We run our own warehouses and factory stores, and our own mechanics keep the vehicles going. Pallets now travel between fixed points behind people with hand trucks. We need an autonomous low-lift pallet truck that follows taught routes, picks up and sets down pallets unattended, and shares the aisles with people. Anyone walking beside it must be able to take over and drive it, also when its automatic steering is off. It works indoors on dry concrete, at 5 to 40 °C, and must suit ISO 3691-4.

The pallets measure 1000 x 1200 and 1100 x 1100 mm, some with bottom boards. They and our pallet stands fix the forks' spread, width and length. A normal hour is ten pallets, each carried 100 m, with 100 m back empty. Wearing parts must come out with workshop tools.

| Need | Target or limit |
|---|---|
| Trucks a year | 400 |
| Payload | 1500 kg, centred 600 mm from the fork face |
| Loaded pallet's height | up to 1500 mm |
| Forks | 685 mm over the outside, each 160 mm wide and 1150 mm long |
| Fork top, lowered | at most 90 mm |
| Lift, laden | at least 100 mm in 6 s |
| Width; height | at most 900; 2100 mm |
| Length ahead of the fork face | at most 800 mm |
| Turning radius | at most 1800 mm |
| Mass, empty | at most 280 kg |
| Speed, laden | at least 1.1 m/s |
| Short ramps | 5% laden, 10% empty |
| Stop from 1.1 m/s, laden, level | within 0.75 m |
| Parking error | at most 25 mm |
| Supply | 24 V, motors together at most 1.8 kW |
| Running time | 5 h |
| Battery change | one person, no tools, at most 20 kg |
| Hand's pull on the controls or any tall part | 200 N |

**Design reasoning**

**What the load asks for**

The payload weighs 14.7 kN. A counterbalanced truck with 700 mm of body ahead of the forks would need at least 1500 × 600 / 700 = 1290 kg of ballast, against a limit of 280 kg for everything. So the forks must stand on rollers near their tips. The truck then weighs about 1730 kg laden, and each fork roller carries about 6 kN.

**Raising a fork from inside**

Lowered to 80 mm, a fork 53 mm deep clears the floor by 27 mm. Each roller hangs on a 120 mm arm with a 33 mm lever. Turning that arm takes 6 × 120 / 33 = 22 kN.

A cylinder in each fork is the direct answer. At 160 bar it needs a 42 mm bore, so about 50 mm outside, and there are only 48 mm under the fork's top plate. Two cylinders would also need synchronising. I use one upright cylinder in the body, a crank across the truck, and a push rod along each fork.

The cylinder lifts the load, fork frame, battery and sensors, about 1640 kg or 16 kN. A 40 mm bore gives 20 kN at 160 bar. At 1.7 l/min it rises 22 mm/s, so the 110 mm stroke takes 5 s.

Two lift arms and two upper links, each 160 mm between pins, form a parallelogram between the drive carrier and the fork frame. The crank levers are 44 mm long. As 160/44 equals 120/33, heels and tips rise alike.

**Where 22 kN goes**

The push rods are 25.4 mm square tube with 3.2 mm walls. Over 910 mm between pins they buckle at about 56 kN. Rod bushes carry 22,000 / (20 × 25) = 44 MPa; they are acetal-lined, rated at 70 MPa, and greased through their pins.

Each rod runs 75 mm inside the side plate that returns its force. That is 1.65 kN m trying to splay each fork, so a 9.5 mm heel plate ties forks and side plates together. The crank tube, 69.85 x 7.94 mm, sees an estimated 2 kN m, or 93 MPa over its 21,500 mm³.

**One wheel that drives and steers**

Two driven wheels side by side would turn the truck about their own axle and drag the fork rollers sideways. A single steered wheel lets it turn about the rollers' axle instead. The wheel is 210 x 70 mm and turns 90° each way.

A 750 W, 3000 rpm motor drives it through 26:1, which gives 1.27 m/s and 58 N m rated. A 5% ramp with 2% rolling resistance needs 1730 × 9.81 × 0.07 = 1190 N, or 125 N m. The drive's peak is 140 N m, enough for short ramps only. The outer 6206 bearing sits 2 mm from the wheel's mid-plane, so the wheel hardly overhangs.

Scrubbing the tyre at standstill takes roughly 0.5 × 3900 × 0.07 / 4 = 34 N m. The 200 W servo gives 70 N m through 122.5:1. This gearing can be driven backwards, so a tiller on the steering column still steers when the servo is off. A cable pendant would not. A gas spring stands the released tiller upright, where the truck brakes when driven by hand.

Rigid castors could take the weight off the drive wheel on uneven floors. Each castor therefore trails on a sprung arm with 250 N of preload and about 15 mm of upward travel.

**People in the aisle**

The 8 N m brake gives 8 × 26 / 0.105 = 1980 N at the tyre. From 1.1 m/s the laden truck needs 0.53 m, plus 0.09 m while controller and brake respond. At 1.27 m/s down a 5% ramp, the slope takes 850 N off the brake's force, and the stop grows to 1730 × 1.27² / (2 × 1130) + 0.10 = 1.33 m. The safety scanner low in the front answers in 0.1 s, in which the truck covers another 0.13 m. At full speed its protective field is therefore set to reach 1.7 m ahead of the bumper; the 0.24 m beyond these 1.46 m are for its measuring error and a worn brake.

The bumper covers only what the scanner misses at 0.15 m/s, where the stop takes 22 mm. There are 57 mm between its face and its rail. Rubber and switch fill 18 mm of that, and the ribs fold into the rest.

**Seeing over the load**

A navigation scanner on the body would look into a 1500 mm load. It stands on a 76.2 mm tube instead, with its window above 1730 mm even with the forks down. The mast stands on the fork frame's roof and rises with it; the parallelogram keeps it upright.

**Energy**

At 2% rolling resistance the stated hour takes about 170 Wh, and electronics and brake about 100 Wh. A 24 V, 60 Ah battery holds 1440 Wh. In lead-acid that would weigh about 40 kg; a lithium iron phosphate box weighs 14.5 kg. It drops in from above, and tapered pegs centre it before its socket engages.

**Making 400 a year**

Frame, carrier and covers are laser-cut plate, S355 where loaded and S235 elsewhere, bent where needed and mostly welded. This volume does not call for press tools. Pin holes are reamed in line after welding, because welding moves them. Shims at the crank and lift arms take up the remaining width errors.

The hood is 4 mm ABS, vacuum formed over one male tool, with 2 to 3° of draft on its sides. The gear case is sand-cast iron. The roller arms are investment cast in 42CrMo4, since hub, sides and ears would otherwise be a cramped weldment. The tiller's head is two moulded shells that close on bent steel tubes, which carry the hand's load.

Motors, brake, cylinder, power unit, battery, controllers, sensors, bearings and wheels are bought.

**Leads that turn and rise**

Motor and tiller leads run inside the hollow steering column and pass its wall through windows. Each lies in a free loop to a fixed post, and winds or opens by a quarter turn at full lock. Mast leads run inside the tube. One hose feeds the cylinder.

**Building and repairing it**

Carrier, drive unit and fork frame are built separately. Lift arms and upper links on six shouldered studs, and the cylinder, join carrier and frame; the drive unit goes in from below and hangs in the steering bearing. Electrics, skirt, tiller, mast, covers and battery follow.

For repair the hood comes off with four screws. With the forks down, and electronics tray and power unit taken off, 32 mm holes in carrier legs and uprights give a straight way to the cylinder's lower pin. The uprights' windows do so for the upper pin, and 28 mm holes in the side plates for the front rod pins, with the forks 75 mm up.

**Check against the brief**

- Payload: lift force met, 20 kN against 16 kN. Fork strength and splay to be tested.
- Loaded pallet's height: met, scanner window above 1730 mm, load top at most 80 + 1500 = 1580 mm. Stability with so tall a load needs its own calculation.
- Fork spread, width and length: met, 685, 160 and 1150 mm.
- Lowered height: met, 80 mm.
- Lift: met, 110 mm in 5 s.
- With the tiller upright, width 784 mm, height 1895 mm at full lift, length ahead of the fork face 706 mm at most: met. Fully lowered, the tiller reaches about 920 mm ahead of the fork face: length missed. Within the limit it could pass the bumper by only 800 − 706 = 94 mm, and the truck would run at the walker's heels. I ask the buyer: may the limit hold with the tiller upright?
- Turning radius: met, about 1605 mm lowered and 1560 mm raised.
- Mass: estimated at 230 kg, to be weighed.
- Speed: met, 1.27 m/s at the motor's rated speed.
- Ramps: drive torque met, 125 of 140 N m laden, and 230 × 9.81 × 0.12 × 0.105 = 28 N m empty on 10%. Motor heating and grip to be tested.
- Stopping: 0.62 m calculated, to be tested. The drive wheel carries about 3.9 kN, so full braking needs a grip near 0.5, and near 0.8 when travelling forks first with a tall load. The tyre can hardly give that, so a lower speed for that travel must be set.
- Parking error: to be tested.
- Supply: met, 24 V and 1.75 kW of motors.
- Running time: 1440 / 270 = 5.3 h estimated with a new battery run flat, to be tested. Aged to 80% it gives 4.3 h, so 5 h throughout its life needs about 70 Ah.
- Battery change: met, 14.5 kg, no fasteners.
- 5 to 40 °C: not shown; the heat under the covers at 40 °C must be worked out.
- Takeover by hand: with the servo off, steering at standstill takes 34 / 0.35 = 97 N at the lowered grips, plus the gearing's drag, to be measured.
- Wearing parts: held by screws, circlips and press fits; removal with workshop tools to be tried.
- Hand's pull: about 95 MPa in the grip tubes and 18 MPa in the mast tube when the scanner's top is pulled, both low; their joints to be tested. Whether 200 × 1.9 = 380 N m tips the empty truck is still to be calculated.
- Volume: the processes suit 400 a year.
- ISO 3691-4: missed so far. When the truck travels forks first, only photocells look ahead below the load's top, and they are no safety device. That travel needs low speed and marked zones, to be assessed. Marks stop no one, a load hides people behind it from scanners on the body, and the fork tips have no room for any. So before release each place where the truck drives itself forks first must be fenced, with openings that stop it when someone steps in. It has still to be worked out how an opening's signal safely reaches the safety controller of a moving truck, and how the truck itself passes the opening without being stopped.

Three weak spots stay open. An empty pallet with bottom boards may slide as the forks enter or leave; I ask the buyer whether the stands can get a stop that holds it. The lowered roller-arm pivots clear the floor by only 9 mm, so the truck travels with its forks raised, which its control must enforce except where they enter or leave a pallet. The bumper alone cannot protect anyone above 0.15 m/s. When the truck drives itself, the safety controller therefore stops it if it goes faster with anything in the scanner's warning field. By hand the scanner is muted, and the walker must watch the way; the risk assessment must set a speed for it. Two things are still open in the model: it has the tiller that is too long when lowered, and nothing that receives a stop from the fences' openings.

design.py (build123d, millimetres) builds the pieces and their assembly, and ends with product, the parts list, where each made piece names the folder of its shop programs. Its other words: bodies: what moves as one, the first standing still; joins: how the copies of a body hold; joints: a tree, each at 0 in the pose drawn; stops: copies that meet at the end of a range; loops: pins that close a linkage; couples: gears, screws, belts and cables; followers: pushed along until they touch; rolls: how it runs on the floor; springs: their two ends; cables: drawn only; order: each copy with the way it comes from, and how far; show: about six seconds of the product at work; along: threaded on before the wire is fixed; carries: the load of its use; yearly: how many are made in a year; spec: the ratings, loads, sizes and flows of such a product; drives: what moves each axis; tools: tool points with their payload. Part 1 of 5:

FILE: design.py
"""Autonomous low-lift pallet truck, 1500 kg. The steering axis stands at x = y = 0, the forks point to +y and are raised by RAISED."""

import functools
import math

from build123d import *


sin = lambda degrees: math.sin(math.radians(degrees))
cos = lambda degrees: math.cos(math.radians(degrees))
tan = lambda degrees: math.tan(math.radians(degrees))
asin = lambda ratio: math.degrees(math.asin(ratio))
polar = lambda radius, angle: (radius * cos(angle), radius * sin(angle))
X, Y, Z = Vector(1, 0, 0), Vector(0, 1, 0), Vector(0, 0, 1)
SIDES = (-1, 1)

# Stock plate
T2, T3, T5, T6, T8, T10, T13, T16, T25 = 1.52, 3.04, 4.76, 6.35, 7.94, 9.53, 12.7, 15.88, 25.4
TUBE_WALL = 3.2
PITCH = {3: 0.5, 4: 0.7, 5: 0.8, 6: 1, 8: 1.25, 10: 1.5, 12: 1.75, 16: 2}  # ISO metric coarse
CLEAR = {3: 3.4, 4: 4.5, 5: 5.5, 6: 6.6, 8: 9, 10: 11}  # ISO 273 medium
CLINCH = {3: 4.2, 4: 5.4, 5: 6.4, 6: 8.7}  # holes for self-clinching nuts and standoffs
RIVET_NUT_HOLE, RIVET_NUT_HEAD, WELD_NUT_HOLE = 7, 0.6, 10.5  # M5; M8, DIN 929
CIRCLIP = {16: (15.2, 1, 1.1), 20: (19, 1.2, 1.3), 30: (28.6, 1.5, 1.6)}  # DIN 471: groove diameter, ring, groove width
KEYWAY = {14: (5, 3, 2.3), 16: (5, 3, 2.3), 20: (6, 3.5, 2.8), 30: (8, 4, 3.3)}  # DIN 6885: width, depth in the shaft, depth in the hub
RUN, PRESS = 0.04, 0.03  # off the shaft in a running fit, onto it in a press fit
LEAD_IN = 0.6  # chamfer at the mouth of a seat

# Forks, for 1000 x 1200 and 1100 x 1100 pallets
LIFT, RAISED = 110, 75
HALF_WIDTH, FACE_Y = 342.5, 405
FORK_L, FORK_W, FORK_H, FORK_BEND = 1150, 160, 53, 6
FORK_TOP = 80 + RAISED
FORK_BOTTOM, FORK_X, WALL_Y, TIP_Y = FORK_TOP - FORK_H, HALF_WIDTH - FORK_W / 2, FACE_Y - T5, FACE_Y + FORK_L
NOSE_L, NOSE_H, TIP_HALF, TIP_BEND = 120, 30, 34, 10
RIB_X, RIB_H, RIB_L = 38, 36, 675
ENTRY_Y, ENTRY_DROP, ENTRY_D, ENTRY_W, ENTRY_SLEEVE = TIP_Y - 92, 47, 44, 39, 14
PHOTOCELL_DROP, PALLET_SENSOR_Z = 20, FORK_TOP + 24

# Lift linkage: a parallelogram; both levers stand square to their arms in the same ratio, so that tips and heels rise alike
LINK, LINK_R, PIVOT, UPPER_PIVOT = 160, 22, (106, 157), (30, 480)
LINK_ANGLE = asin((RAISED - LIFT / 2) / LINK)
CRANK, UPPER_END = ((y + LINK * cos(LINK_ANGLE), z + LINK * sin(LINK_ANGLE)) for y, z in (PIVOT, UPPER_PIVOT))
ARM, ARM_LEVER, ARM_PIVOT = 120, 33, (FACE_Y + 758, FORK_BOTTOM)
CRANK_LEVER = LINK * ARM_LEVER / ARM
ROLLER_D, ROLLER_W, SHIM = 80, 93, 1
ARM_ANGLE = asin((ARM_PIVOT[1] - ROLLER_D / 2) / ARM)
ARM_SWING = [asin((ARM_PIVOT[1] - RAISED + lift - ROLLER_D / 2) / ARM) for lift in (0, LIFT)]
ROLLER = (ARM_PIVOT[0] + ARM * cos(ARM_ANGLE), ROLLER_D / 2)
ROD_START = (CRANK[0] + CRANK_LEVER * sin(LINK_ANGLE), CRANK[1] - CRANK_LEVER * cos(LINK_ANGLE))
ROD_END = (ARM_PIVOT[0] + ARM_LEVER * sin(ARM_ANGLE), ARM_PIVOT[1] + ARM_LEVER * cos(ARM_ANGLE))
ROD_L = math.dist(ROD_START, ROD_END)
ROD_ANGLE = asin((ROD_END[1] - ROD_START[1]) / ROD_L)
ROD_SIDE, ROD_CORNER, ROD_NUT_AT, ROD_NUT_L, ROD_HEAD_L = 25.4, 4, 50, 22, 70
ROD_PIN_D, ROD_BUSH_D, ROD_BUSH_L, ROD_END_R, ROD_PIN_ACCESS = 20, 23, 25, 14, 28  # a rod's 22 kN press on each greased bush with 44 MPa
CLEVIS, LEVER_T = T25 + 1.4, T13  # the gap between the levers that take a rod's end, and their thickness
ARM_HUB_D, ARM_HUB_L, ARM_SIDE_T, ARM_FILLET, ARM_BORE, ARM_SEAT_L = 33, 149, 12, 3, 22.5, 25.5
ARM_GAP = ROLLER_W + 2 * SHIM + 0.6
CRANK_TUBE_D, CRANK_TUBE_WALL, CRANK_TUBE_HALF = 69.85, T8, 205  # 2 kN m bend it with 93 MPa at the lift arms' welds
CRANK_BOSS_D, CRANK_BOSS_L, CRANK_SPIGOT_L, CRANK_BORE, CRANK_SHAFT_D, CRANK_BUSH_D, CRANK_BUSH_L = 56, 125, 10, 33, 31.75, 35.72, 25.4
LINK_PIN_HEAD, LINK_PIN_JOURNAL, LINK_PIN_SHANK, LINK_PIN_HOLE = 5, 18.5, 28, 16.03
# The weldments' widths stray: the shims at the lift arms and the crank's ends are chosen at assembly, from none to twice these, and each upper link floats on the carrier's stud
LINK_SHIM, CRANK_SHIM, LINK_SPACER, LINK_BUSH_L, LINK_FLANGE, SIDE_PLAY = 2, 2.5, 6.5, 11.5, 1.5, 0.25
EYE_NECK, EYE_L, EYE_THREAD_L = 21, 80, 50
CYLINDER_Y, CYLINDER_CLOSED, CYLINDER_GAP = 188, 265, 26
LUG_W, LUG_BASE, LUG_END, PIN_ACCESS_D = 58, 28.5, 20, 32

# Frame
UPRIGHT_X = FORK_X - FORK_W / 2  # outer face
SIDE_X = HALF_WIDTH - T2  # outer face of a side plate
ROOF_Z, ROOF_Y = 663, 152
HEEL_Y, HEEL_HOLE = 311, (314, WALL_Y - 30)
CYLINDER_HIGH = ROOF_Z - T10 - LUG_BASE
ROOF_BEAM_H, ROOF_BEAM_END = 60, 20
CYLINDER_LOW = CYLINDER_HIGH - CYLINDER_CLOSED - RAISED
PIN_ACCESS = (CYLINDER_Y + LINK * (cos(LINK_ANGLE) - cos(asin(LIFT / 2 / LINK))), CYLINDER_LOW + RAISED)  # in line with the cylinder's lower pin when the forks are down
FLANK_Z, FLANK_ANGLE, FLANK_R, SHOULDER_R = 345, 24.5, 90, 30
SHOULDER_X = HALF_WIDTH - (ROOF_Z + T2 - FLANK_Z) * tan(FLANK_ANGLE)
COVER_EDGE, COVER_MID = 151, (ROOF_Y + FACE_Y) / 2
COVER_SCREW_YS, COVER_SCREW_X, COVER_SCREW_Z = (COVER_MID - 85, COVER_MID + 85), 163, 285
STOP_Z, VENT_Z, VENT_L, VENT_W, VENT_SLOT, VENT_PITCH = 578, 440, 110, 56, 5, 10
STOP_X, VENT_X = (HALF_WIDTH - (z - FLANK_Z) * tan(FLANK_ANGLE) for z in (STOP_Z, VENT_Z))
RESET_AT = (-110, 192)
BAY_Y, BAY_Z, BATTERY_W, BATTERY_D, BATTERY_H = 309, 250, 294, 86, 416
BATTERY_Y, SOCKET_X, GUIDE_X = BAY_Y + 3.5 + BATTERY_D / 2, 60, 120
PEG_D, PEG_STRAIGHT, PEG_H, BAY_GAP, FIN_STRAIGHT, FIN_H = 12, 26, 42, 2, 90, 240
CONTROLLER_X, CONTROLLER_Z = 92, 480
TRAY_Y, TRAY_Z, TRAY_W, TRAY_H, TRAY_GAP = 240, 355, 304, 246, 11
TRAY_HOLES = [(TRAY_Y + s * (TRAY_W / 2 - 12), z) for s in SIDES for z in (320, 468)]
PUMP_AT, CONTACTOR_AT, FUSE_AT = (152, 330), (345, 482), (340, 378)  # on the right upright
COMPUTER_AT, RELAY_AT, CONVERTER_AT, BOARD_AT = (287, 305), (160, 305), (160, 411), (297, 420)  # on the tray
# Boxed units: length, height, depth, distance between the two screws, screw, motor socket
TRACTION_BOX, STEERING_BOX, CONTACTOR_BOX, FUSE_BOX = (90, 120, 42, 136, 5, 24), (76, 100, 32, 116, 5, 18), (68, 64, 48, 80, 5), (108, 70, 48, 86, 5)
COMPUTER_BOX, RELAY_BOX, CONVERTER_BOX = (136, 84, 50, 98, 4), (90, 80, 58, 94, 4), (60, 56, 25, 70, 4)
BOX_FOOT, BOX_SOCKET, PUMP_BOLTS, PUMP_PORT = 3, 6, 70, (54, 35, 33)
BOARD_W, BOARD_H, BOARD_T, STANDOFF_L = 140, 80, 1.6, 12
BOARD_HOLES = [(u * (BOARD_W / 2 - 5), v * (BOARD_H / 2 - 5)) for u in SIDES for v in SIDES]
BOARD_PLUGS = {name: (BOARD_W / 2 - 19 - 17 * k, s * (BOARD_H / 2 - 7)) for s, names in ((1, ("encoder", "tiller", "controllers", "pump", "beacon", "lamps", "lift switch")),
               (-1, ("supply", "relay", "computer", "left tip", "right tip", "pallet", "low switch"))) for k, name in enumerate(names)}
LIFT_TRIP = asin((LIFT / 2 - 4) / LINK)  # an edge of the left upper link passes a switch 4 mm before each end of the stroke
LIFT_SWITCH, LOW_SWITCH = ((UPPER_END[0] - r * cos(LIFT_TRIP) + LINK_R * sin(LIFT_TRIP), UPPER_END[1] + s * (r * sin(LIFT_TRIP) + LINK_R * cos(LIFT_TRIP))) for s, r in ((-1, 92), (1, 70)))
WINDOW, POWER_HOLE, TIP_HOLE = (202, 590), (280, 266), (WALL_Y - 16, 202)  # ways through the uprights
BATTERY_HOLES = [(BATTERY_Y + y, BAY_Z - 17) for y in (-4, 18)]
TOP_COVER_HALF, TOP_COVER_Z, TOP_COVER_SCREW, TOP_COVER_HOLE = 80, 602, (55, ROOF_Y + 15), (132, 3.5)

# Hood
HOOD_WALL, HOOD_DRAFT = 4, 3
HOOD_BOTTOM, HOOD_TOP, HOOD_BACK = 265, ROOF_Z + HOOD_WALL, 150
WING_Y, WING_CREASE_Z, WING_SLOPE = 44, 330, 12
SNOUT_HALF, SNOUT_Y, SNOUT_KNEE_Z, SNOUT_SLOPE, SNOUT_TOP = 194, -218, 345, 37, 644
TURRET_HALF, TURRET_Y, TURRET_R, TURRET_TOP = 120, -156, 86, 604
SCOOP_HALF, SLOT_HALF, SLOT_Y = 76, 62, -2
HOOD_SCREW, HOOD_TOP_SCREW = (311, 283), (125, 139)
FRONT_Y = WING_Y + HOOD_WALL
REFLECTOR_AT, REFLECTOR, RATING_PLATE_AT, RATING_PLATE = (-295, 232), (36, 58, 4, 8), (280, 216), (100, 75, 0.8, 4)  # on the front walls: width, height, thickness, corner

# Drive carrier
LEG_X = UPRIGHT_X - T6 - T13 - 1  # outer face
LEG_IN = LEG_X - T10
BEAM_Z, BEAM_H = CYLINDER_LOW - LUG_BASE, 70
CASTOR, CASTOR_H, CASTOR_TRAIL, CASTOR_D, CASTOR_W, CASTOR_TOP, CASTOR_HOLES = (246, -50), 100, 30, 75, 40, (100, 85, 4), (80, 60)
SWING_ARM, CASTOR_HUB, CASTOR_HUB_L, CASTOR_LUG_R = 150, 28.575, 80, 17  # each castor trails on an arm that is hinged ahead of it
CASTOR_PIVOT, CASTOR_LUG_GAP, TOE = (CASTOR[1] - SWING_ARM, CASTOR_H - CASTOR_HUB / 2), CASTOR_HUB_L + 3, CASTOR[1] - SWING_ARM - 22
GUIDE_SPAN, GUIDE_SEAT, GUIDE_H, GUIDE_TIP = 60, 12, 12.5, 16
REBOUND_ARM, REBOUND_D, REBOUND_L, REBOUND_HEAD, REBOUND_SLOT = 60, 12, 50, 18, (18, 13)
SPRING_D, SPRING_WIRE, SPRING_COILS, SPRING_FREE, SPRING_FITTED = 30, 3, 4.5, 54, 40.5
SPRING_Z = CASTOR_H + T8
OUTRIGGER_Z = SPRING_Z + SPRING_FITTED
# The arm drops until it lies on a shoulder screw's head, and rises until the spring guides meet: 3 down and 15 up at the castor; the foot of a 10 % ramp takes 8
swung = lambda y, z, level: asin((level - CASTOR_PIVOT[1]) / math.hypot(y, z - CASTOR_PIVOT[1])) - math.degrees(math.atan2(z - CASTOR_PIVOT[1], y))
CASTOR_SWING = [round(swung(*contact), 2) for contact in ((REBOUND_ARM + 7, CASTOR_H, OUTRIGGER_Z - REBOUND_L), (SWING_ARM + GUIDE_TIP / 2, SPRING_Z + GUIDE_H, OUTRIGGER_Z - GUIDE_H))]
OUTRIGGER_TOP = OUTRIGGER_Z + T10
# Skirt, guard and bumper
SKIRT_HALF, SKIRT_Y, SKIRT_END, SKIRT_BOTTOM, SKIRT_TOP, SKIRT_R = 332, -240, 32, 35, 165, 16
SKIRT_SCREW_YS, SKIRT_SCREW_Z = (CASTOR[1] - 55, CASTOR[1] + 55), OUTRIGGER_TOP - T10 / 2
GUARD_Y, GUARD_END, GUARD_BOTTOM, GUARD_TOP, GUARD_R = -176, 30, 161, 305, 80
GUARD_SCREWS = [(-60, 205), (5, 265)]
RAIL_TOP, RAIL_SCREW_X, RAIL_SCREW_Y, RAIL_SCREW_Z = 87, 150, 0, 78
BUMPER_HALF, BUMPER_Y, BUMPER_END, BUMPER_TOP, BUMPER_R, BUMPER_WALL = 392, -300, 24, 70, 90, 5
RIBBON_T, RIBBON_H, BUMPER_WEB, BUMPER_RIB, BUMPER_RIB_LEAN = 4, 14, 4, 3, 36
CREEP, RELAY_MS, BRAKE_MS = 0.15, 20, 60  # m/s wherever the bumper and not the scanner must stop the truck; the response of safety controller and brake
SCANNER_W, SCANNER_Z, SCANNER_H, SCANNER_SCREW_X, SCANNER_SCREW_Z, BRACKET_DEPTH = 50, 90, 54, 41, 118, 20
CHARGE_AT, CHARGE_D = (79, 118), 60

# Traction gear, 26 : 1
WHEEL_D, WHEEL_W, WHEEL_PCD = 210, 70, 62
FAST, SLOW, STEER = (1.5, 20, 104), (2, 13, 65), (2, 30, 105)  # module, teeth of the pinion, teeth of the wheel
SLOW_SHIFT, BACKLASH = 0.35, 0.1
AXLE_Z = WHEEL_D / 2
MID_Z = AXLE_Z + SLOW[0] * (SLOW[1] + SLOW[2]) / 2
MOTOR_Z = MID_Z + FAST[0] * (FAST[1] + FAST[2]) / 2
CASE_BACK, CASE_FLOOR, CASE_FACE, CASE_TOP, CASE_TOP_HALF, CASE_BOSS_END, CAST_DRAFT = 39, 55, 98, 338, 62, -14, 1.5
GASKET, GASKET_SQUEEZE, LID_T, CASE_HALF = 1, 0.15, 7, 101
OUTER_BEARING_X, INNER_BEARING_X, FLANGE_X, SLOW_X, FAST_X, SLOW_W, FAST_W = -6, 29, -25, 57, 80, 22, 16
OUTPUT_CLIP_X = 75
CASE_EAR, CASE_TOP_STOCK = (64.5, 60), 4
CASE_SCREWS = [(s * y, z) for y, z in (CASE_EAR, (CASE_HALF - 10, MID_Z), (52, 300)) for s in SIDES]
CASE_DOWELS = [(s * 89.5, MID_Z - 14) for s in SIDES]
CASE_TOP_SCREWS = [(x, s * y) for x, y in ((54, 42), (82, 36)) for s in SIDES]
CASE_TOP_DOWEL = (72, 0)
MOTOR_BOLTS, MOTOR_TAIL, BRAKE_D, BRAKE_L, BRAKE_PCD = 96, -88, 103, 42.8, 90
# Steering, 122.5 : 1
RING_W, RING_STEP, SLEW_H, SLEW_D, SLEW_OD, SLEW_INNER_PCD, SLEW_OUTER_PCD, SLEW_RECESS = 20, 3, 22, 80, 165, 97, 148, 3
SLEW_Z = CASE_TOP + RING_W + RING_STEP
DECK_Z = SLEW_Z + SLEW_H - SLEW_RECESS
DECK_TOP = DECK_Z + T16
SLEW_ANGLES = [22.5 + 45 * k for k in range(8)]
CLOCK_DOWEL, *COLUMN_SCREWS = (polar(SLEW_INNER_PCD / 2, a) for a in SLEW_ANGLES)  # the dowel sets the tiller square to the wheel
SERVO_ANGLE, ENCODER_ANGLE, ENCODER_TEETH, SERVO_BOLTS, ENCODER_BOLTS, PINION_Z, PINION_W, PINION_HUB = 135, 33, 21, 54, 54, 341, 18, 14
ENCODER_SHAFT_D, ENCODER_FLAT, ENCODER_HUB_D, ENCODER_SET_SCREW = 10, 1, 26, (5, 8)
SERVO = polar(STEER[0] * (STEER[1] + STEER[2]) / 2, SERVO_ANGLE)
ENCODER = polar(STEER[0] * (ENCODER_TEETH + STEER[2]) / 2, ENCODER_ANGLE)
SERVO_NOTCH, DECK_END = 72, 136
SERVO_PLATE_SCREWS, SERVO_DOWELS = ([(SERVO[0] + u, SERVO[1] + v) for u, v in points] for points in (((-35, -48), (0, -48), (48, 0), (48, 30)), ((-18, -48), (48, 15))))
STEER_RANGE, LIMIT_R, LIMIT_OFF = 90, 94, 12
LIMIT_SWITCHES = [polar(LIMIT_R, -90 + s * LIMIT_OFF) for s in SIDES]
LIMIT_DOGS = [polar(LIMIT_R, -90 + s * (STEER_RANGE + LIMIT_OFF)) for s in SIDES]
COLUMN_D, COLUMN_FLANGE_T, COLUMN_WINDOWS = 76.2, 12, (436, 466)
POST_Y, POST_W = 100, 44
COLUMN_Z = SLEW_Z + SLEW_H + COLUMN_FLANGE_T

# Tiller
FOOT_D, FOOT_Z, FOOT_TOP, FOOT_SOCKET = 116, 515, 729, 40  # the foot reaches below the lowered hood, so that the gap round it never opens
HINGE, TILLER_RANGE = (-8, 687), 80  # right down and at full lock, the arm clears the raised hood
TILLER_W, TILLER_D, TILLER_WALL, TILLER_TAIL, TILLER_TOP = 63.5, 50.8, 2.4, 16, 1062
FOOT_SLOT, FOOT_FLOOR, FOOT_BACK, FOOT_SILL_Y = TILLER_W + 2.6, HINGE[1] - 32, HINGE[0] + 36, HINGE[0] - 34
STOP_PIN_D, STOP_PIN_L = 10, 100
STOP_PIN = (HINGE[0] + (TILLER_D + STOP_PIN_D) / 2, HINGE[1] + 21)
FOOT_SILL_Z = HINGE[1] + (HINGE[0] - FOOT_SILL_Y) / tan(TILLER_RANGE) - TILLER_D / 2 / sin(TILLER_RANGE)
HINGE_PIN_L, HINGE_LOCK_X, TILLER_SWITCH_X, TILLER_SWITCH_Z, DRIVE_SWITCH_Z, TILLER_LEAD_Z = 110, 43, 17, HINGE[1] + 33, HINGE[1], HINGE[1] - 22
CAM_R, CAM_BORE_R, CAM_T, SWITCH_GAP = 30, 14, T13, 1  # the drive switch points at the hinge, and senses 2 mm
DRIVE_ZONE = (8, 70)  # the truck drives by hand only between these angles of the tiller, where the cam covers its switch
STRUT_TOP, STRUT_L, STRUT_STROKE, STRUT_FITTED = (HINGE[0] - 16, HINGE[1] + 13), 205, 60, 203
STRUT_ANGLE = asin(-STRUT_TOP[0] / STRUT_FITTED)
STRUT_FOOT = (0, STRUT_TOP[1] - STRUT_FITTED * cos(STRUT_ANGLE))
HEAD_Z, HEAD_W, HEAD_H, HEAD_DEPTH, HEAD_WALL, HEAD_EDGE, MOULD_DRAFT = 925, 76, 222, 32, 3, 7, 2
HEAD_TOP = HEAD_Z + HEAD_H
THROTTLE_UP, THROTTLE_RANGE, WING_X, WING_L, WING_HUB = 200, 30, 43, 35, 10
GRIP_D, GRIP_BEND, GRIP_PATH = 27, 44, [(80, THROTTLE_UP), (100, THROTTLE_UP), (177, 181), (171, 82), (24, 16)]
GRIP_POST_X, GRIP_POST_D = 88, 11
on_grip = lambda leg, share: Vector(GRIP_PATH[leg]) + (Vector(GRIP_PATH[leg + 1]) - Vector(GRIP_PATH[leg])) * share
along_grip = lambda leg: (on_grip(leg, 1) - on_grip(leg, 0)).normalized()
CORE_D, CORE_WALL, CORE_HOLE, CORE_PATH = 19.05, 2.1, 19.45, [on_grip(3, 1), on_grip(3, 0), on_grip(2, 0), on_grip(1, 0.08)]  # from the arm outward
CORE_BEADS = ((1, 0.3), (2, 0.55), (3, 0.3), (3, 0.7))  # leg of the grip, share of its length
END_SCREWS, WEB_SCREWS = ([(s * x, up) for s in SIDES] for x, up in ((94, THROTTLE_UP), (145, 97)))
GRIP_SCREWS = END_SCREWS + WEB_SCREWS
HEAD_SCREW_UPS, KEY_UP, KEYPAD_UP, PANEL_T = (34, 112), 64, 165, 3
BELLY_Z, BELLY_TOP, BELLY_HALF, BELLY_WALL = 1141, 1200, 38.5, 2.4
BELLY_HINGE, BELLY_SWING, BELLY_PIN, BELLY_EAR_X, BELLY_RIB_X = (-22, 1153), 10, (4, 24), 22, 25.5  # low and in front of the head's middle, so that a push from the front or from above turns the button
BELLY_EAR_TOP = BELLY_HINGE[1] - HEAD_Z + 5.5
PLUNGER_TOP, PLUNGER_TRAVEL, PLUNGER_PRELOAD = 1156, 5, 0.5  # the button presses it 4 further

# Mast
MAST_Y, MAST_D, MAST_TOP, MAST_BOLTS, MAST_CABLE_Y = 262, 76.2, 1665, (140, 50), 272  # the grips pass it with 27 to spare
MAST_Z = ROOF_Z + T10
COWL_Z, COWL_WALL, COWL_LOW, COWL_HIGH, COWL_R = 1432, 2.5, (63, -66, 49), (43, -61, 44), 18  # half width, front, back
COWL_SCREW_X, COWL_SCREW_Z, CAMERA_SCREW_X, CAMERA_Y, SPOT_Z = 34, 1440, 35, -51, 1597
POD_W, POD_D, POD_H, POD_Y, POD_BOLTS, PLUG_BOLTS, NAV_BOLTS, MARKER_Z = 127, 101.6, 66, MAST_Y - 7, (106, 80), 34, 60, 1693
POD_Z = MAST_TOP + T5
BEACON_X = 124


# Features that many pieces share
def at(point, way=Z, x_dir=None):
    """A place whose z axis points along way."""
    return Plane(point, x_dir=x_dir, z_dir=way).location


def across(x, point=(0, 0), angle=0):
    """The place of a flat piece that stands along the truck: its x lies along y, turned up by angle, and its thickness rises from x."""
    return at((x, *point), X, (0, cos(angle), sin(angle)))


def grid(width, height):
    return [(u * width / 2, v * height / 2) for u in SIDES for v in SIDES]


def rod(point, way, d, length, mode=Mode.ADD):
    with Locations(at(point, way)):
        Cylinder(d / 2, length, align=(Align.CENTER, Align.CENTER, Align.MIN), mode=mode)


def hole(point, way, d, depth):
    rod(point, way, d, depth, Mode.SUBTRACT)


def lead_in(point, way, d, size=LEAD_IN):
    """The chamfer at the mouth of a bore."""
    with Locations(at(point, way)):
        Cone(d / 2 + size, d / 2, size, align=(Align.CENTER, Align.CENTER, Align.MIN), mode=Mode.SUBTRACT)


def tapped(point, way, d, depth):
    """A blind thread, with its core hole three pitches deeper."""
    hole(point, way, d, depth)
    hole(point, way, round(d - PITCH[d] + 0.01, 1), depth + 3 * PITCH[d])


def block(xs, ys, zs, mode=Mode.ADD, r=0):
    with BuildPart(mode=Mode.PRIVATE) as lump:
        with Locations((sum(xs) / 2, sum(ys) / 2, sum(zs) / 2)):
            Box(*(abs(b - a) for a, b in (xs, ys, zs)))
        if r:
            fillet(lump.edges().filter_by(Axis.Z), r)
    add(lump.part, mode=mode)


def circles(points, d, mode=Mode.SUBTRACT):
    with Locations(*points):
        Circle(d / 2, mode=mode)


def outline(points, r=0):
    """A polygon whose corners are rounded by r, or by a third number of their own."""
    with BuildSketch(mode=Mode.PRIVATE) as flat:
        with BuildLine():
            Polyline([p[:2] for p in points], close=True)
        make_face()
        for p in points:
            if radius := p[2] if len(p) > 2 else r:
                fillet(flat.vertices().sort_by_distance((*p[:2], 0))[0], radius)
    face = flat.face()
    return face if face.normal_at().Z > 0 else -face


def mirrored(half):
    return [*half, *[(-p[0], *p[1:]) for p in reversed(half)]]


def belt(*rounds):
    """The outline round circles (x, y, radius), given anticlockwise."""
    touch = []
    for (x0, y0, r0), (x1, y1, r1) in zip(rounds, rounds[1:] + rounds[:1]):
        touch.append(math.degrees(math.atan2(y1 - y0, x1 - x0) - math.acos((r0 - r1) / math.hypot(x1 - x0, y1 - y0))))
    on = lambda c, angle: Vector(c[0], c[1]) + Vector(*polar(c[2], angle))
    with BuildSketch(mode=Mode.PRIVATE) as flat:
        with BuildLine():
            for k, c in enumerate(rounds):
                start, end = touch[k - 1], touch[k]
                ThreePointArc(on(c, start), on(c, start + (end - start) % 360 / 2), on(c, end))
                Line(on(c, end), on(rounds[(k + 1) % len(rounds)], end))
        make_face()
    return flat.face()


def strip(points, t):
    """The section of a bent sheet: points (x, y, inner radius) are the corners of its right-hand face, and it lies t to their left."""
    corners = [Vector(*p[:2]) for p in points]
    lefts = [Z.cross((b - a).normalized()) for a, b in zip(corners, corners[1:])]
    right, left = [], []
    for k, p in enumerate(points):
        a, b = lefts[max(k - 1, 0)], lefts[min(k, len(lefts) - 1)]
        q, r, turns_left = corners[k] + (a + b) * (t / (1 + a.dot(b))), p[2] if len(p) > 2 else 0, a.cross(b).Z > 0
        right.append((*p[:2], r and r + t * turns_left))
        left.append((q.X, q.Y, r and r + t * (not turns_left)))
    return outline(right + left[::-1])


def spin(points):
    """Revolves the half section (radius, z) about z."""
    revolve(Plane.XZ * outline(points), Axis.Z)


def teeth(module, count, shift=0):
    """Involute teeth of 20 degrees, the first one on +x."""
    pitch = module * count / 2
    base, tip, root = pitch * cos(20), pitch + module * (1 + shift), pitch - module * (1.25 - shift)
    involute = lambda r: math.degrees(math.sqrt(max((r / base) ** 2 - 1, 0)) - math.acos(min(base / r, 1)))
    half = lambda r: math.degrees((module * (math.pi / 2 + 2 * shift * tan(20)) - BACKLASH) / 2 / pitch) + involute(pitch) - involute(r)
    radii = [max(base, root) + (tip - max(base, root)) * f for f in (0, 0.12, 0.35, 0.65, 1)]
    edges = []
    for k in range(count):
        a, step = 360 * k / count, 360 / count
        for s in SIDES:
            edges.append(Edge.make_spline([Vector(*polar(r, a + s * half(r))) for r in radii]))
            if base > root:
                edges.append(Edge.make_line(polar(root, a + s * half(root)), polar(base, a + s * half(root))))
        edges.append(Edge.make_three_point_arc(polar(tip, a - half(tip)), polar(tip, a), polar(tip, a + half(tip))))
        edges.append(Edge.make_three_point_arc(polar(root, a + half(root)), polar(root, a + step / 2), polar(root, a + step - half(root))))
    face = Face(Wire.combine(edges)[0])
    return face if face.normal_at().Z > 0 else -face


def tip_radius(module, count, shift=0):
    return module * (count / 2 + 1 + shift)


def hub_keyway(d, low, high):
    width, _, depth = KEYWAY[d]
    block((0, d / 2 + depth), (-width / 2, width / 2), (low, high), Mode.SUBTRACT)


def shaft_keyway(d, middle, length):
    width, depth, _ = KEYWAY[d]
    with BuildSketch(Plane((d / 2 - depth, 0, middle), x_dir=Z, z_dir=X), mode=Mode.PRIVATE) as seat:
        SlotOverall(length, width)
    extrude(seat.sketch, depth + 1, dir=X, mode=Mode.SUBTRACT)


def pare(point, normal, inset=0):
    """Takes off what lies beyond a plane."""
    split(bisect_by=Plane(point, z_dir=normal).offset(-inset), keep=Keep.BOTTOM)


def runs(edge, way):
    return edge.geom_type == GeomType.LINE and abs(edge.tangent_at(0).dot(way)) > 0.99


# Fork frame
NOSE_GAP = 1.8  # for the weld at the end of a web


def nose_path(start):
    """The outer face of a fork's nose."""
    half = FORK_W / 2 - start * (FORK_W / 2 - TIP_HALF) / NOSE_L
    return [(half, start), (TIP_HALF, NOSE_L, TIP_BEND), (-TIP_HALF, NOSE_L, TIP_BEND), (-half, start)]


def make_fork():
    """A channel whose top lies on z = 0, with a tongue over the nose and a window for the roller"""
    end, pivot, flat = TIP_Y - NOSE_L - WALL_Y, ARM_PIVOT[0] - WALL_Y, FORK_W / 2 - FORK_BEND - T5 - 4
    with BuildPart() as fork:
        section = strip([(FORK_W / 2, -80), (FORK_W / 2, 0, FORK_BEND), (-FORK_W / 2, 0, FORK_BEND), (-FORK_W / 2, -80)], T5)
        extrude(Plane.XZ * section, end, dir=Y)
        with BuildSketch(Plane.YZ):
            add(outline([(-1, 1), (-1, -FORK_H), (pivot - 70, -FORK_H, 40), (pivot - 14, -FORK_H - 18, 16), (pivot + 24, -FORK_H - 18, 16), (pivot + 70, -FORK_H, 40),
                         (end - 70, -FORK_H, 40), (end, -NOSE_H - T5), (end, 1)]))
            circles([(pivot, -FORK_H)], 20)
        extrude(amount=FORK_W, both=True, mode=Mode.INTERSECT)
        with BuildSketch():
            add(outline(mirrored([(flat, end - 1), (flat, end + NOSE_L * (FORK_W / 2 - flat) / (FORK_W / 2 - TIP_HALF)), (TIP_HALF, end + NOSE_L, TIP_BEND + T5)])))
        extrude(amount=-T5)
        with BuildSketch():
            with Locations((0, pivot + ARM - 6)):
                RectangleRounded(ROLLER_W + 9, 100, 12)
        extrude(amount=-T5, mode=Mode.SUBTRACT)
    return fork.part


def make_fork_nose():
    """The band under the tongue,"""
    with BuildPart() as nose:
        extrude(strip(nose_path(NOSE_GAP), T5), NOSE_H)
        hole((0, NOSE_L, NOSE_H + T5 - PHOTOCELL_DROP), -Y, 12, T5)
    return nose.part


def make_fork_rib():
    with BuildPart() as rib:
        extrude(outline([(0, 0), (0, -RIB_H), (RIB_L - 80, -RIB_H, 20), (RIB_L, -10, 3), (RIB_L, 0)]), T5)
    return rib.part


def make_entry_lug():
    with BuildPart() as lug:
        with BuildSketch():
            add(outline([(-20, ENTRY_DROP - T5), (-13, -14, 11), (13, -14, 11), (20, ENTRY_DROP - T5)]))
            circles([(0, 0)], 10.3)
        extrude(amount=T5)
    return lug.part


ENTRY_BORE = ENTRY_SLEEVE + 0.5
ENTRY_SECTION = [(ENTRY_BORE / 2, -ENTRY_W / 2), (ENTRY_D / 2 - 2, -ENTRY_W / 2), (ENTRY_D / 2, 2 - ENTRY_W / 2), (ENTRY_D / 2, ENTRY_W / 2 - 2), (ENTRY_D / 2 - 2, ENTRY_W / 2), (ENTRY_BORE / 2, ENTRY_W / 2)]


def make_entry_roller():
    with BuildPart() as roller:
        spin(ENTRY_SECTION)
    return roller.part


def make_back_wall():
    """The fork face; its edge carries the side covers,"""
    inset = T2 + 0.5
    half = [(SIDE_X - 0.5, FORK_TOP), (SIDE_X - 0.5, FLANK_Z - 0.5, FLANK_R - inset), (SHOULDER_X - 1.4, ROOF_Z - 0.5, SHOULDER_R - inset)]
    with BuildPart() as wall:
        extrude(outline(mirrored(half)), T5)
        hole((0, PALLET_SENSOR_Z, 0), Z, 12, T5)
    return wall.part


def make_heel_plate():
    """Ties the side plates and the forks' heels, and takes on its edge the 1.7 kN m by which the push rods would splay the forks"""
    with BuildPart() as plate:
        with BuildSketch():
            add(outline(mirrored([(SIDE_X - T8, HEEL_Y), (SIDE_X - T8, WALL_Y)])))
            circles([(s * HEEL_HOLE[0], HEEL_HOLE[1]) for s in SIDES], 16)
        extrude(amount=T10)
    return plate.part


def make_upright():
    """Carries the roof, an upper link, and the tray or the power unit; its foot laps the fork's inner web, the heel plate passes through its slot, and its front notch clears the lower link pin's nut"""
    notch, front = CRANK_TUBE_D / 2 + 3.5, FRONT_Y + T3
    sill = CRANK[1] + notch
    with BuildPart() as upright:
        with BuildSketch():
            add(outline([(front, sill), (PIVOT[0] - 22, sill, 4), (PIVOT[0] - 22, PIVOT[1] + LIFT, 20), (PIVOT[0] + 28, PIVOT[1] + LIFT, 20), (PIVOT[0] + 28, sill, 4),
                         (CRANK[0] + notch, sill, 30), (CRANK[0] + notch, FORK_BOTTOM, 6),
                         (WALL_Y + 90, FORK_BOTTOM, 6), (WALL_Y + 90, FORK_TOP - 14, 6), (WALL_Y, FORK_TOP - 14), (WALL_Y, FORK_TOP - 0.2), (HEEL_Y - 0.2, FORK_TOP - 0.2),
                         (HEEL_Y - 0.2, FORK_TOP + T10 + 0.2), (WALL_Y, FORK_TOP + T10 + 0.2), (WALL_Y, ROOF_Z - 4), (132, ROOF_Z - 4, 4), (72, 380, 20), (front, 320)]))
            with Locations(WINDOW):
                RectangleRounded(108, 96, 16, mode=Mode.SUBTRACT)  # cables and hose
            circles([POWER_HOLE], 40)
            circles([PIN_ACCESS], PIN_ACCESS_D)
            circles([*BATTERY_HOLES, TIP_HOLE], 16)
            circles([UPPER_END], LINK_PIN_HOLE)
            circles([LIFT_SWITCH, LOW_SWITCH], 8)
            circles(TRAY_HOLES, 6)
            circles([(PUMP_AT[0] + s * PUMP_BOLTS / 2, PUMP_AT[1]) for s in SIDES], WELD_NUT_HOLE)
            for (y, z), box in ((CONTACTOR_AT, CONTACTOR_BOX), (FUSE_AT, FUSE_BOX)):
                circles([(y, z + s * box[3] / 2) for s in SIDES], box[4])
        extrude(amount=T6)
    return upright.part


def make_side_plate():
    """The push rod's front pin is pressed in through the hole under the crank shaft"""
    front, low = FRONT_Y + T3, HOOD_BOTTOM - 3
    with BuildPart() as plate:
        with BuildSketch():
            add(outline([(front, FORK_BOTTOM), (WALL_Y, FORK_BOTTOM), (WALL_Y, 305), (ROOF_Y + 2, 305, 6), (ROOF_Y + 2, low), (front, low)]))
            circles([CRANK], CRANK_SHAFT_D + 0.25)
            circles([ROD_START], ROD_PIN_ACCESS)
            circles([(y, COVER_SCREW_Z) for y in COVER_SCREW_YS], 6)
        extrude(amount=T8)
    return plate.part


def make_front_wall():
    with BuildPart() as wall:
        with BuildSketch():
            add(outline([(UPRIGHT_X - T6, FORK_BOTTOM, 8), (SIDE_X, FORK_BOTTOM), (SIDE_X, HOOD_BOTTOM - 3), (324, HOOD_BOTTOM - 3), (324, 320, 6), (UPRIGHT_X - T6, 320)]))
            circles([HOOD_SCREW], CLINCH[6])
        extrude(amount=T3)
    return wall.part


def make_roof():
    """Carries the mast; the battery drops through its notch, and its two tongues hold the hood."""
    x, y = HOOD_TOP_SCREW
    half = [(BATTERY_W / 2 + BAY_GAP, BAY_Y, 4), (BATTERY_W / 2 + BAY_GAP, WALL_Y), (UPRIGHT_X - T6, WALL_Y), (UPRIGHT_X - T6, ROOF_Y), (x + 16, ROOF_Y), (x + 16, y - 11, 5), (x - 16, y - 11, 5), (x - 16, ROOF_Y + 2)]
    with BuildPart() as roof:
        with BuildSketch():
            add(outline(mirrored(half)))
            circles([(u, MAST_Y + v) for u, v in grid(*MAST_BOLTS)], 10)
            circles([(0, MAST_CABLE_Y)], 30)
            circles([RESET_AT], 16.2)
            circles([(s * BEACON_X, MAST_Y) for s in SIDES], 12)
            circles([(s * u, v) for s in SIDES for u, v in (HOOD_TOP_SCREW, TOP_COVER_SCREW, *((COVER_SCREW_X, v) for v in COVER_SCREW_YS))], 6)
        extrude(amount=T10)
    return roof.part


def make_roof_beam():
    """Leads the cylinder's push from the upper lugs into the uprights"""
    with BuildPart() as beam:
        extrude(outline(mirrored([(60, -ROOF_BEAM_H, 20), (UPRIGHT_X - T6, -ROOF_BEAM_END), (UPRIGHT_X - T6, 0)])), T6)
    return beam.part


def make_cylinder_lug():
    with BuildPart() as lug:
        with BuildSketch():
            add(outline(mirrored([(LUG_W / 2, -LUG_BASE), (LUG_W / 2, LUG_END, 8)])))
            circles([(0, 0)], 20)
        extrude(amount=T13)
    return lug.part


def make_battery_bay():
    """Floor and front of the battery's shaft; the front cools the two motor controllers"""
    half = UPRIGHT_X - T6
    with BuildPart() as bay:
        extrude(Plane.YZ.offset(-half) * strip([(BAY_Y - T3, ROOF_Z - T10), (BAY_Y - T3, BAY_Z - T3, 3), (WALL_Y, BAY_Z - T3)], T3), 2 * half, dir=X)
        for s, box in zip(SIDES, (STEERING_BOX, TRACTION_BOX)):
            for v in SIDES:
                hole((s * CONTROLLER_X, BAY_Y - T3, CONTROLLER_Z + v * box[3] / 2), Y, CLINCH[box[4]], T3)
            hole((s * GUIDE_X, BATTERY_Y, BAY_Z), -Z, CLINCH[6], T3)
            hole((SOCKET_X + s * 30, BATTERY_Y, BAY_Z), -Z, CLINCH[5], T3)
        block((SOCKET_X - 19, SOCKET_X + 19), (BATTERY_Y - 13, BATTERY_Y + 27), (BAY_Z - T3, BAY_Z), Mode.SUBTRACT, 3)
    return bay.part


def make_battery_guide():
    """Its slope steers the battery's foot onto the pegs"""
    inner, outer = BATTERY_W / 2 + BAY_GAP, UPRIGHT_X - T6
    with BuildPart() as fin:
        extrude(outline([(inner, 0), (outer, 0), (outer, FIN_H), (outer - 5, FIN_H), (inner, FIN_STRAIGHT, 40)]), T5)
    return fin.part


def make_side_cover():
    """Follows the hood's outline; the stop button and an oblong vent sit in its flank."""
    half = (FACE_Y - ROOF_Y) / 2
    with BuildPart() as cover:
        section = strip([(HALF_WIDTH, HOOD_BOTTOM), (HALF_WIDTH, FLANK_Z, FLANK_R - T2), (SHOULDER_X, ROOF_Z + T2, SHOULDER_R - T2), (COVER_EDGE, ROOF_Z + T2)], T2)
        extrude(Plane.XZ.offset(half) * section, 2 * half, dir=Y)
        for y in COVER_SCREW_YS:
            hole((HALF_WIDTH, y - COVER_MID, COVER_SCREW_Z), -X, 7, T2)
            hole((COVER_SCREW_X, y - COVER_MID, ROOF_Z), Z, 7, T2)
        hole((STOP_X, 0, STOP_Z), (-cos(FLANK_ANGLE), 0, -sin(FLANK_ANGLE)), 22.3, T2)
        with BuildSketch(Plane((VENT_X, 0, VENT_Z), x_dir=Y, z_dir=(cos(FLANK_ANGLE), 0, sin(FLANK_ANGLE)))):
            for y in (VENT_PITCH * k for k in range(-2, 3)):
                with Locations((y, 0)):
                    SlotOverall(VENT_L - VENT_W + 2 * math.sqrt((VENT_W / 2) ** 2 - y**2), VENT_SLOT, rotation=90)
        extrude(amount=-T2, mode=Mode.SUBTRACT)
    return cover.part


def make_top_cover():
    """Closes the hood's scoop behind the tiller's foot."""
    x, y = TOP_COVER_SCREW
    with BuildPart() as cover:
        section = strip([(30, TOP_COVER_Z), (ROOF_Y - 0.4, TOP_COVER_Z, 1.5), (ROOF_Y - 0.4, ROOF_Z, 1.3), (y + 12, ROOF_Z)], T2)
        extrude(Plane.YZ * section, TOP_COVER_HALF, both=True)
        hole((0, TOP_COVER_HOLE[1], TOP_COVER_Z), Z, TOP_COVER_HOLE[0], T2)  # off centre by half of the frame's swing
        for s in SIDES:
            hole((s * x, y, ROOF_Z), Z, 7, T2)
    return cover.part


def make_tray():
    with BuildPart() as tray:
        with BuildSketch():
            with Locations((TRAY_Y, TRAY_Z)):
                RectangleRounded(TRAY_W, TRAY_H, 8)
            circles(TRAY_HOLES, CLEAR[6])
            for (y, z), box in ((COMPUTER_AT, COMPUTER_BOX), (RELAY_AT, RELAY_BOX), (CONVERTER_AT, CONVERTER_BOX)):
                circles([(y, z + s * box[3] / 2) for s in SIDES], CLINCH[box[4]])
            circles([(BOARD_AT[0] + u, BOARD_AT[1] + v) for u, v in BOARD_HOLES], CLINCH[3])
            circles([LIFT_SWITCH], 20)
        extrude(amount=T3)
    return tray.part


def make_io_board():
    with BuildPart() as board:
        with BuildSketch():
            Rectangle(BOARD_W, BOARD_H)
            circles(BOARD_HOLES, 3.2)
        extrude(amount=BOARD_T)
    return board.part


@functools.cache
def hood_body(inset, back, bottom):
    """The hood as one solid, inset from its outer face: wings, snout and turret, blended, less the scoop round the tiller's foot."""
    s, c = sin(HOOD_DRAFT), cos(HOOD_DRAFT)
    with BuildPart() as wings:
        block((-400, 400), (-100, back), (bottom, 900))
        for side in SIDES:
            pare((side * HALF_WIDTH, HOOD_BACK, FLANK_Z), (side * c, -s, 0), inset)
            pare((side * HALF_WIDTH, HOOD_BACK, FLANK_Z), (side * c * cos(FLANK_ANGLE), -s, c * sin(FLANK_ANGLE)), inset)
        pare((0, 0, HOOD_TOP), Z, inset)
        fillet([e for e in wings.edges() if runs(e, Y) and bottom + 1 < e.center().Z < SNOUT_TOP], FLANK_R - inset)
        fillet([e for e in wings.edges() if runs(e, Y) and e.center().Z > SNOUT_TOP], SHOULDER_R + 6 - inset)
        for slope in (0, WING_SLOPE):
            pare((0, WING_Y, WING_CREASE_Z), (0, -cos(slope), sin(slope)), inset)
        fillet([e for e in wings.edges() if runs(e, X) and abs(e.center().Z - WING_CREASE_Z) < 2], 30 - inset)
        front = [f for f in wings.faces() if f.normal_at().Y < -0.9]
        fillet([e for f in front for e in f.edges() if e.center().Z > bottom + 1 and sum(e in g.edges() for g in front) == 1], 11 - inset)
    with BuildPart() as snout:
        block((-300, 300), (-300, back), (bottom, 900))
        for side in SIDES:
            pare((side * SNOUT_HALF, WING_Y, 0), (side * cos(2), -sin(2), 0), inset)
        for slope in (0, SNOUT_SLOPE):
            pare((0, SNOUT_Y, SNOUT_KNEE_Z), (0, -cos(slope), sin(slope)), inset)
        pare((0, 110, SNOUT_TOP), (0, -sin(6), cos(6)), inset)
        fillet([e for e in snout.edges() if runs(e, X) and abs(e.center().Z - SNOUT_KNEE_Z) < 5], 130 - inset)
        fillet([e for e in snout.edges() if runs(e, X) and e.center().Z > TURRET_TOP and e.center().Y < WING_Y], 70 - inset)
        fillet([e for e in snout.edges() if abs(e.center().X) > TURRET_HALF and e.center().Z > bottom + 1 and e.center().Y < back - 1], 54 - inset)
        pare((0, 125, 0), Y)
    with BuildPart() as turret:
        block((-200, 200), (TURRET_Y + inset, 60), (380, 700))
        for side in SIDES:
            pare((side * TURRET_HALF, 0, 0), (side * c, -s, 0), inset)
        fillet([e for e in turret.edges() if runs(e, Z) and e.center().Y < 0], TURRET_R - inset)
        pare((0, TURRET_Y, TURRET_TOP), (0, -sin(1), cos(1)), inset)
        fillet([e for e in turret.faces().sort_by(Axis.Z)[-1].edges() if e.center().Y < 59], 14 - inset)
    with BuildPart() as scoop:
        block((-200, 200), (-300, 300), (500, 800))
        for side in SIDES:
            pare((side * SCOOP_HALF, HOOD_BACK, TURRET_TOP), (side * c, s, -0.08), -inset)
        pare((0, TURRET_Y, TURRET_TOP + 2), (0, sin(1), -cos(1)), -inset)
        fillet([e for e in scoop.edges() if runs(e, Y) and e.center().Z < 700], 6 + inset)
    with BuildPart() as hood:
        add(snout.part)
        add(turret.part)
        fillet(hood.edges(Select.NEW), 10 + inset)
        add(wings.part)
        fillet([e for e in hood.edges(Select.NEW) if e.center().Z > bottom + 1], 9 + inset)
        add(scoop.part, mode=Mode.SUBTRACT)
        fillet([e for e in hood.edges(Select.NEW) if e.center().Y < back - 1], 7 - inset)
    return hood.part


def make_hood():
    with BuildPart() as hood:
        add(hood_body(0, HOOD_BACK, HOOD_BOTTOM))
        add(hood_body(HOOD_WALL, HOOD_BACK + 20, HOOD_BOTTOM - 20), mode=Mode.SUBTRACT)
        with BuildSketch(Plane.XY.offset(TURRET_TOP - 25)):  # open to the rear, so that the hood comes off past the tiller's foot
            SlotCenterPoint((0, HOOD_BACK), (0, SLOT_Y), 2 * SLOT_HALF)
        extrude(amount=60, mode=Mode.SUBTRACT)
        for s in SIDES:
            hole((s * HOOD_SCREW[0], WING_Y, HOOD_SCREW[1]), Y, 8, HOOD_WALL)
            hole((s * HOOD_TOP_SCREW[0], HOOD_TOP_SCREW[1], HOOD_TOP), -Z, 8, HOOD_WALL)
    return hood.part


# Lift linkage
def make_crank_tube():
    with BuildPart() as tube:
        Cylinder(CRANK_TUBE_D / 2, 2 * CRANK_TUBE_HALF)
        Hole(CRANK_TUBE_D / 2 - CRANK_TUBE_WALL)
    return tube.part


def boss_section():
    """The bush is pressed in from z = 0 against a shoulder, and the levers sit on the barrel; the collar is butt welded to the tube, whose bore the spigot backs."""
    r, barrel, collar, spigot, bore = CRANK_BUSH_D / 2, CRANK_BOSS_D / 2, CRANK_TUBE_D / 2, CRANK_TUBE_D / 2 - CRANK_TUBE_WALL - 0.25, CRANK_BORE / 2
    joint, end, seat = CRANK_BOSS_L, CRANK_BOSS_L + CRANK_SPIGOT_L, CRANK_BUSH_L + LEAD_IN
    return [(r + LEAD_IN, 0), (barrel - 0.5, 0), (barrel, 0.5), (barrel, joint - 22), (collar, joint - 10), (collar, joint - 6), (collar - 6, joint), (spigot, joint), (spigot, end - 1), (spigot - 1, end),
            (bore + 1, end), (bore, end - 1), (bore, seat), (r, seat), (r, LEAD_IN)]


def make_crank_boss():
    with BuildPart() as boss:
        spin(boss_section())
    return boss.part


SHAFT_NOSE = (0.45, 2)  # depth and length of the taper that leads the shaft into its bushes


def make_crank_shaft():
    r, (less, nose) = CRANK_SHAFT_D / 2, SHAFT_NOSE
    with BuildPart() as shaft:
        spin([(0, -SIDE_X), (r - less, -SIDE_X), (r, nose - SIDE_X), (r, SIDE_X - nose), (r - less, SIDE_X), (0, SIDE_X)])
        for s in SIDES:
            tapped((0, 0, s * SIDE_X), -s * Z, 8, 18)
    return shaft.part


def make_shaft_cap():
    with BuildPart() as cap:
        with BuildSketch():
            Circle(24)
            circles([(0, 0)], CLEAR[8])
        extrude(amount=T3)
    return cap.part

def make_lift_arm():
    with BuildPart() as arm:
        with BuildSketch():
            add(belt((0, 0, CRANK_TUBE_D / 2 + 8), (-LINK, 0, LINK_R)))
            circles([(0, 0)], CRANK_TUBE_D + 0.4)
            circles([(-LINK, 0)], 23)
        extrude(amount=T13)
        for z, way in ((0, Z), (T13, -Z)):
            lead_in((-LINK, 0, z), way, 23)
    return arm.part


def make_crank_lever():
    with BuildPart() as lever:
        with BuildSketch():
            add(belt((0, 0, CRANK_BOSS_D / 2 + 11), (0, -CRANK_LEVER, 19)))
            circles([(0, 0)], CRANK_BOSS_D + 0.4)
            circles([(0, -CRANK_LEVER)], ROD_PIN_D)
        extrude(amount=LEVER_T)
    return lever.part


def make_upper_link():
    with BuildPart() as link:
        with BuildSketch():
            add(belt((0, 0, LINK_R), (LINK, 0, LINK_R)))
            circles([(0, 0), (LINK, 0)], 23)
        extrude(amount=T10)
        for x in (0, LINK):
            for z, way in ((0, Z), (T10, -Z)):
                lead_in((x, 0, z), way, 23)
    return link.part


LINK_PIN_FLATS = 24


def link_pin_section(stock=0):
    r, top = 10 - RUN / 2 + stock, LINK_PIN_JOURNAL + LINK_PIN_HEAD
    return [(0, -LINK_PIN_SHANK), (6.5, -LINK_PIN_SHANK), (8, 1.5 - LINK_PIN_SHANK), (8, 0), (r - stock - 0.3, 0), (r, 0.3 + stock), (r, LINK_PIN_JOURNAL), (15, LINK_PIN_JOURNAL), (15, top - 0.8), (14.2, top), (0, top)]


def make_link_pin():
    """A shoulder stud, M16: the link turns on its journal, and a nut draws its shoulder, at z = 0, against the plate."""
    with BuildPart() as pin:
        spin(link_pin_section())
        for s in SIDES:
            block((s * LINK_PIN_FLATS / 2, s * 20), (-20, 20), (LINK_PIN_JOURNAL + 1.5, LINK_PIN_JOURNAL + LINK_PIN_HEAD), Mode.SUBTRACT)
    return pin.part


CLIP_PLAY, PIN_HEAD = 0.8, 3  # the play is for the welded lugs


def pin_section(d, grip, seat, stock=0):
    """The head bears on z = 0; the seat under it is pressed into the first lug, so that the pin stands and the bush turns; the circlip's groove lies just past the grip."""
    tight, (groove, _, width), start = (d + PRESS) / 2 + stock, CIRCLIP[d], -grip - CLIP_PLAY
    r, end = tight if stock else (d - RUN) / 2, start - width - 2.5
    return [(0, end), (r - stock - 0.8, end), (r, end + 0.8 + stock), (r, start - width), (groove / 2, start - width), (groove / 2, start), (r, start), (r, -seat), (tight, -seat), (tight, 0),
            (d / 2 + 2.5, 0), (d / 2 + 2.5, PIN_HEAD - 0.8), (d / 2 + 1.7, PIN_HEAD), (0, PIN_HEAD)]


def headed_pin(*sizes):
    with BuildPart() as pin:
        spin(pin_section(*sizes))
    return pin.part


CYLINDER_GRIP, ROD_GRIP, ROLLER_GRIP, CASTOR_GRIP = CYLINDER_GAP + 2 * T13, CLEVIS + 2 * LEVER_T, ARM_GAP + 2 * ARM_SIDE_T, CASTOR_LUG_GAP + 2 * T8
# Diameter, grip, seat
CYLINDER_PIN, ROD_PIN, ARM_AXLE, ROLLER_AXLE, CASTOR_PIN = (20, CYLINDER_GRIP, T13), (ROD_PIN_D, ROD_GRIP, LEVER_T), (20, FORK_W, T5), (20, ROLLER_GRIP, ARM_SIDE_T), (16, CASTOR_GRIP, T8)
NIPPLE_TAP, GREASE_WAY, GREASE_HOLE = 8, PIN_HEAD + ROD_GRIP / 2 + 3, 3


def make_cylinder_pin():
    return headed_pin(*CYLINDER_PIN)


def make_rod_pin():
    """Grease goes from a nipple in its head to the middle of the bush, and comes out square to the rod's push."""
    with BuildPart() as pin:
        add(headed_pin(*ROD_PIN))
        hole((0, 0, PIN_HEAD), -Z, 6, NIPPLE_TAP)
        hole((0, 0, PIN_HEAD), -Z, 6 - PITCH[6], GREASE_WAY)
        hole((0, 0, -ROD_GRIP / 2), X, GREASE_HOLE, ROD_PIN_D)
    return pin.part


def make_arm_axle():
    return headed_pin(*ARM_AXLE)


def make_roller_axle():
    return headed_pin(*ROLLER_AXLE)


PUSH_ROD_L = ROD_L - ROD_NUT_AT - ROD_NUT_L - ROD_HEAD_L


def make_push_rod():
    with BuildPart() as tube:
        with BuildSketch():
            RectangleRounded(ROD_SIDE, ROD_SIDE, ROD_CORNER)
            RectangleRounded(ROD_SIDE - 2 * TUBE_WALL, ROD_SIDE - 2 * TUBE_WALL, ROD_CORNER - TUBE_WALL, mode=Mode.SUBTRACT)
        extrude(amount=PUSH_ROD_L)
    return tube.part


EYE_SECTION = [(0, -ROD_END_R), (20, -ROD_END_R), (20, 12), (8, 24), (8, EYE_L - 1.5), (6.5, EYE_L), (0, EYE_L)]


def eye_outline():
    """In the plane of the linkage, with y along the rod; the neck clears the crank's boss."""
    with BuildSketch() as flat:
        Circle(ROD_END_R)
        Rectangle(EYE_NECK, EYE_L, align=(Align.CENTER, Align.MIN))
        fillet([v for v in flat.vertices() if 1 < v.Y < ROD_END_R], 8.5)
    return flat.face()


def make_rod_eye():
    """A bushed eye on an M16 shank, which sets the height of the fork's tip."""
    with BuildPart() as part:
        extrude(Plane.XZ * eye_outline(), T25 / 2, both=True)
        revolve(Plane.XZ * outline(EYE_SECTION), Axis.Z, mode=Mode.INTERSECT)
        hole((0, -T25 / 2, 0), Y, ROD_BUSH_D, T25)
        lead_in((0, T25 / 2, 0), -Y, ROD_BUSH_D)
    return part.part


def make_rod_nut():
    with BuildPart() as nut:
        block((-ROD_SIDE / 2, ROD_SIDE / 2), (-ROD_SIDE / 2, ROD_SIDE / 2), (0, ROD_NUT_L))
        hole((0, 0, 0), Z, 16, ROD_NUT_L)
    return nut.part


def head_outline():
    """The throat clears the roller arm's hub on its way to full lift."""
    with BuildSketch() as flat:
        Rectangle(ROD_HEAD_L, 2 * ROD_END_R, align=(Align.MAX, Align.CENTER))
        Circle(ROD_END_R)
        SlotArc(Edge.make_circle(ARM_LEVER, start_angle=270 - ARM_SWING[1], end_angle=270), ARM_HUB_D + 2.5, mode=Mode.SUBTRACT)
    return flat.face()


def make_rod_head():
    """Of quenched and tempered bar; its throat carries 190 MPa."""
    with BuildPart() as head:
        extrude(head_outline(), T25)
        hole((0, 0, 0), Z, ROD_BUSH_D, T25)
        lead_in((0, 0, T25), -Z, ROD_BUSH_D)
    return head.part


def roller_arm_casting():
    """Two sides and two ears on a hub, with fillets at their roots; the ears are thicker on the side that the rod pushes."""
    hub = ARM_HUB_D / 2
    side, ear = belt((0, 0, hub + 1.5), (ARM, 0, 19)), belt((0, 0, hub + 1.5), (4, ARM_LEVER, ROD_END_R - 0.5), (0, ARM_LEVER, ROD_END_R))
    with BuildPart() as arm:
        Cylinder(hub, ARM_HUB_L)
        for shape, low, t, inner, outer in ((side, ARM_GAP / 2, ARM_SIDE_T, ARM_FILLET, ARM_FILLET), (ear, CLEVIS / 2, LEVER_T, 1, ARM_FILLET)):
            with BuildPart(mode=Mode.PRIVATE) as plate:
                spin([(0, low - 4), (hub, low - 4), (hub, low, inner), (2 * ARM, low), (2 * ARM, low + t), (hub, low + t, outer), (hub, low + t + 4), (0, low + t + 4)])
                extrude(shape, ARM_HUB_L, mode=Mode.INTERSECT)
            add([plate.part, mirror(plate.part, Plane.XY, mode=Mode.PRIVATE)])
        block((22, 44), (-4, 4), (-ARM_GAP / 2, ARM_GAP / 2))  # bar between the two sides
        fillet([e for e in arm.edges() if not runs(e, Z) and 21 < e.center().X < 45 and abs(e.center().Y) < 5], 2)
    return arm.part


def make_roller_arm():
    with BuildPart() as arm:
        add(roller_arm_casting())
        for point, d in (((0, 0), ARM_BORE), ((ARM, 0), 20), ((0, ARM_LEVER), ROD_PIN_D)):
            hole((*point, -ARM_HUB_L / 2), Z, d, ARM_HUB_L)
        for s in SIDES:
            hole((0, 0, s * ARM_HUB_L / 2), -s * Z, 23, ARM_SEAT_L)
            lead_in((0, 0, s * ARM_HUB_L / 2), -s * Z, 23)
    return arm.part
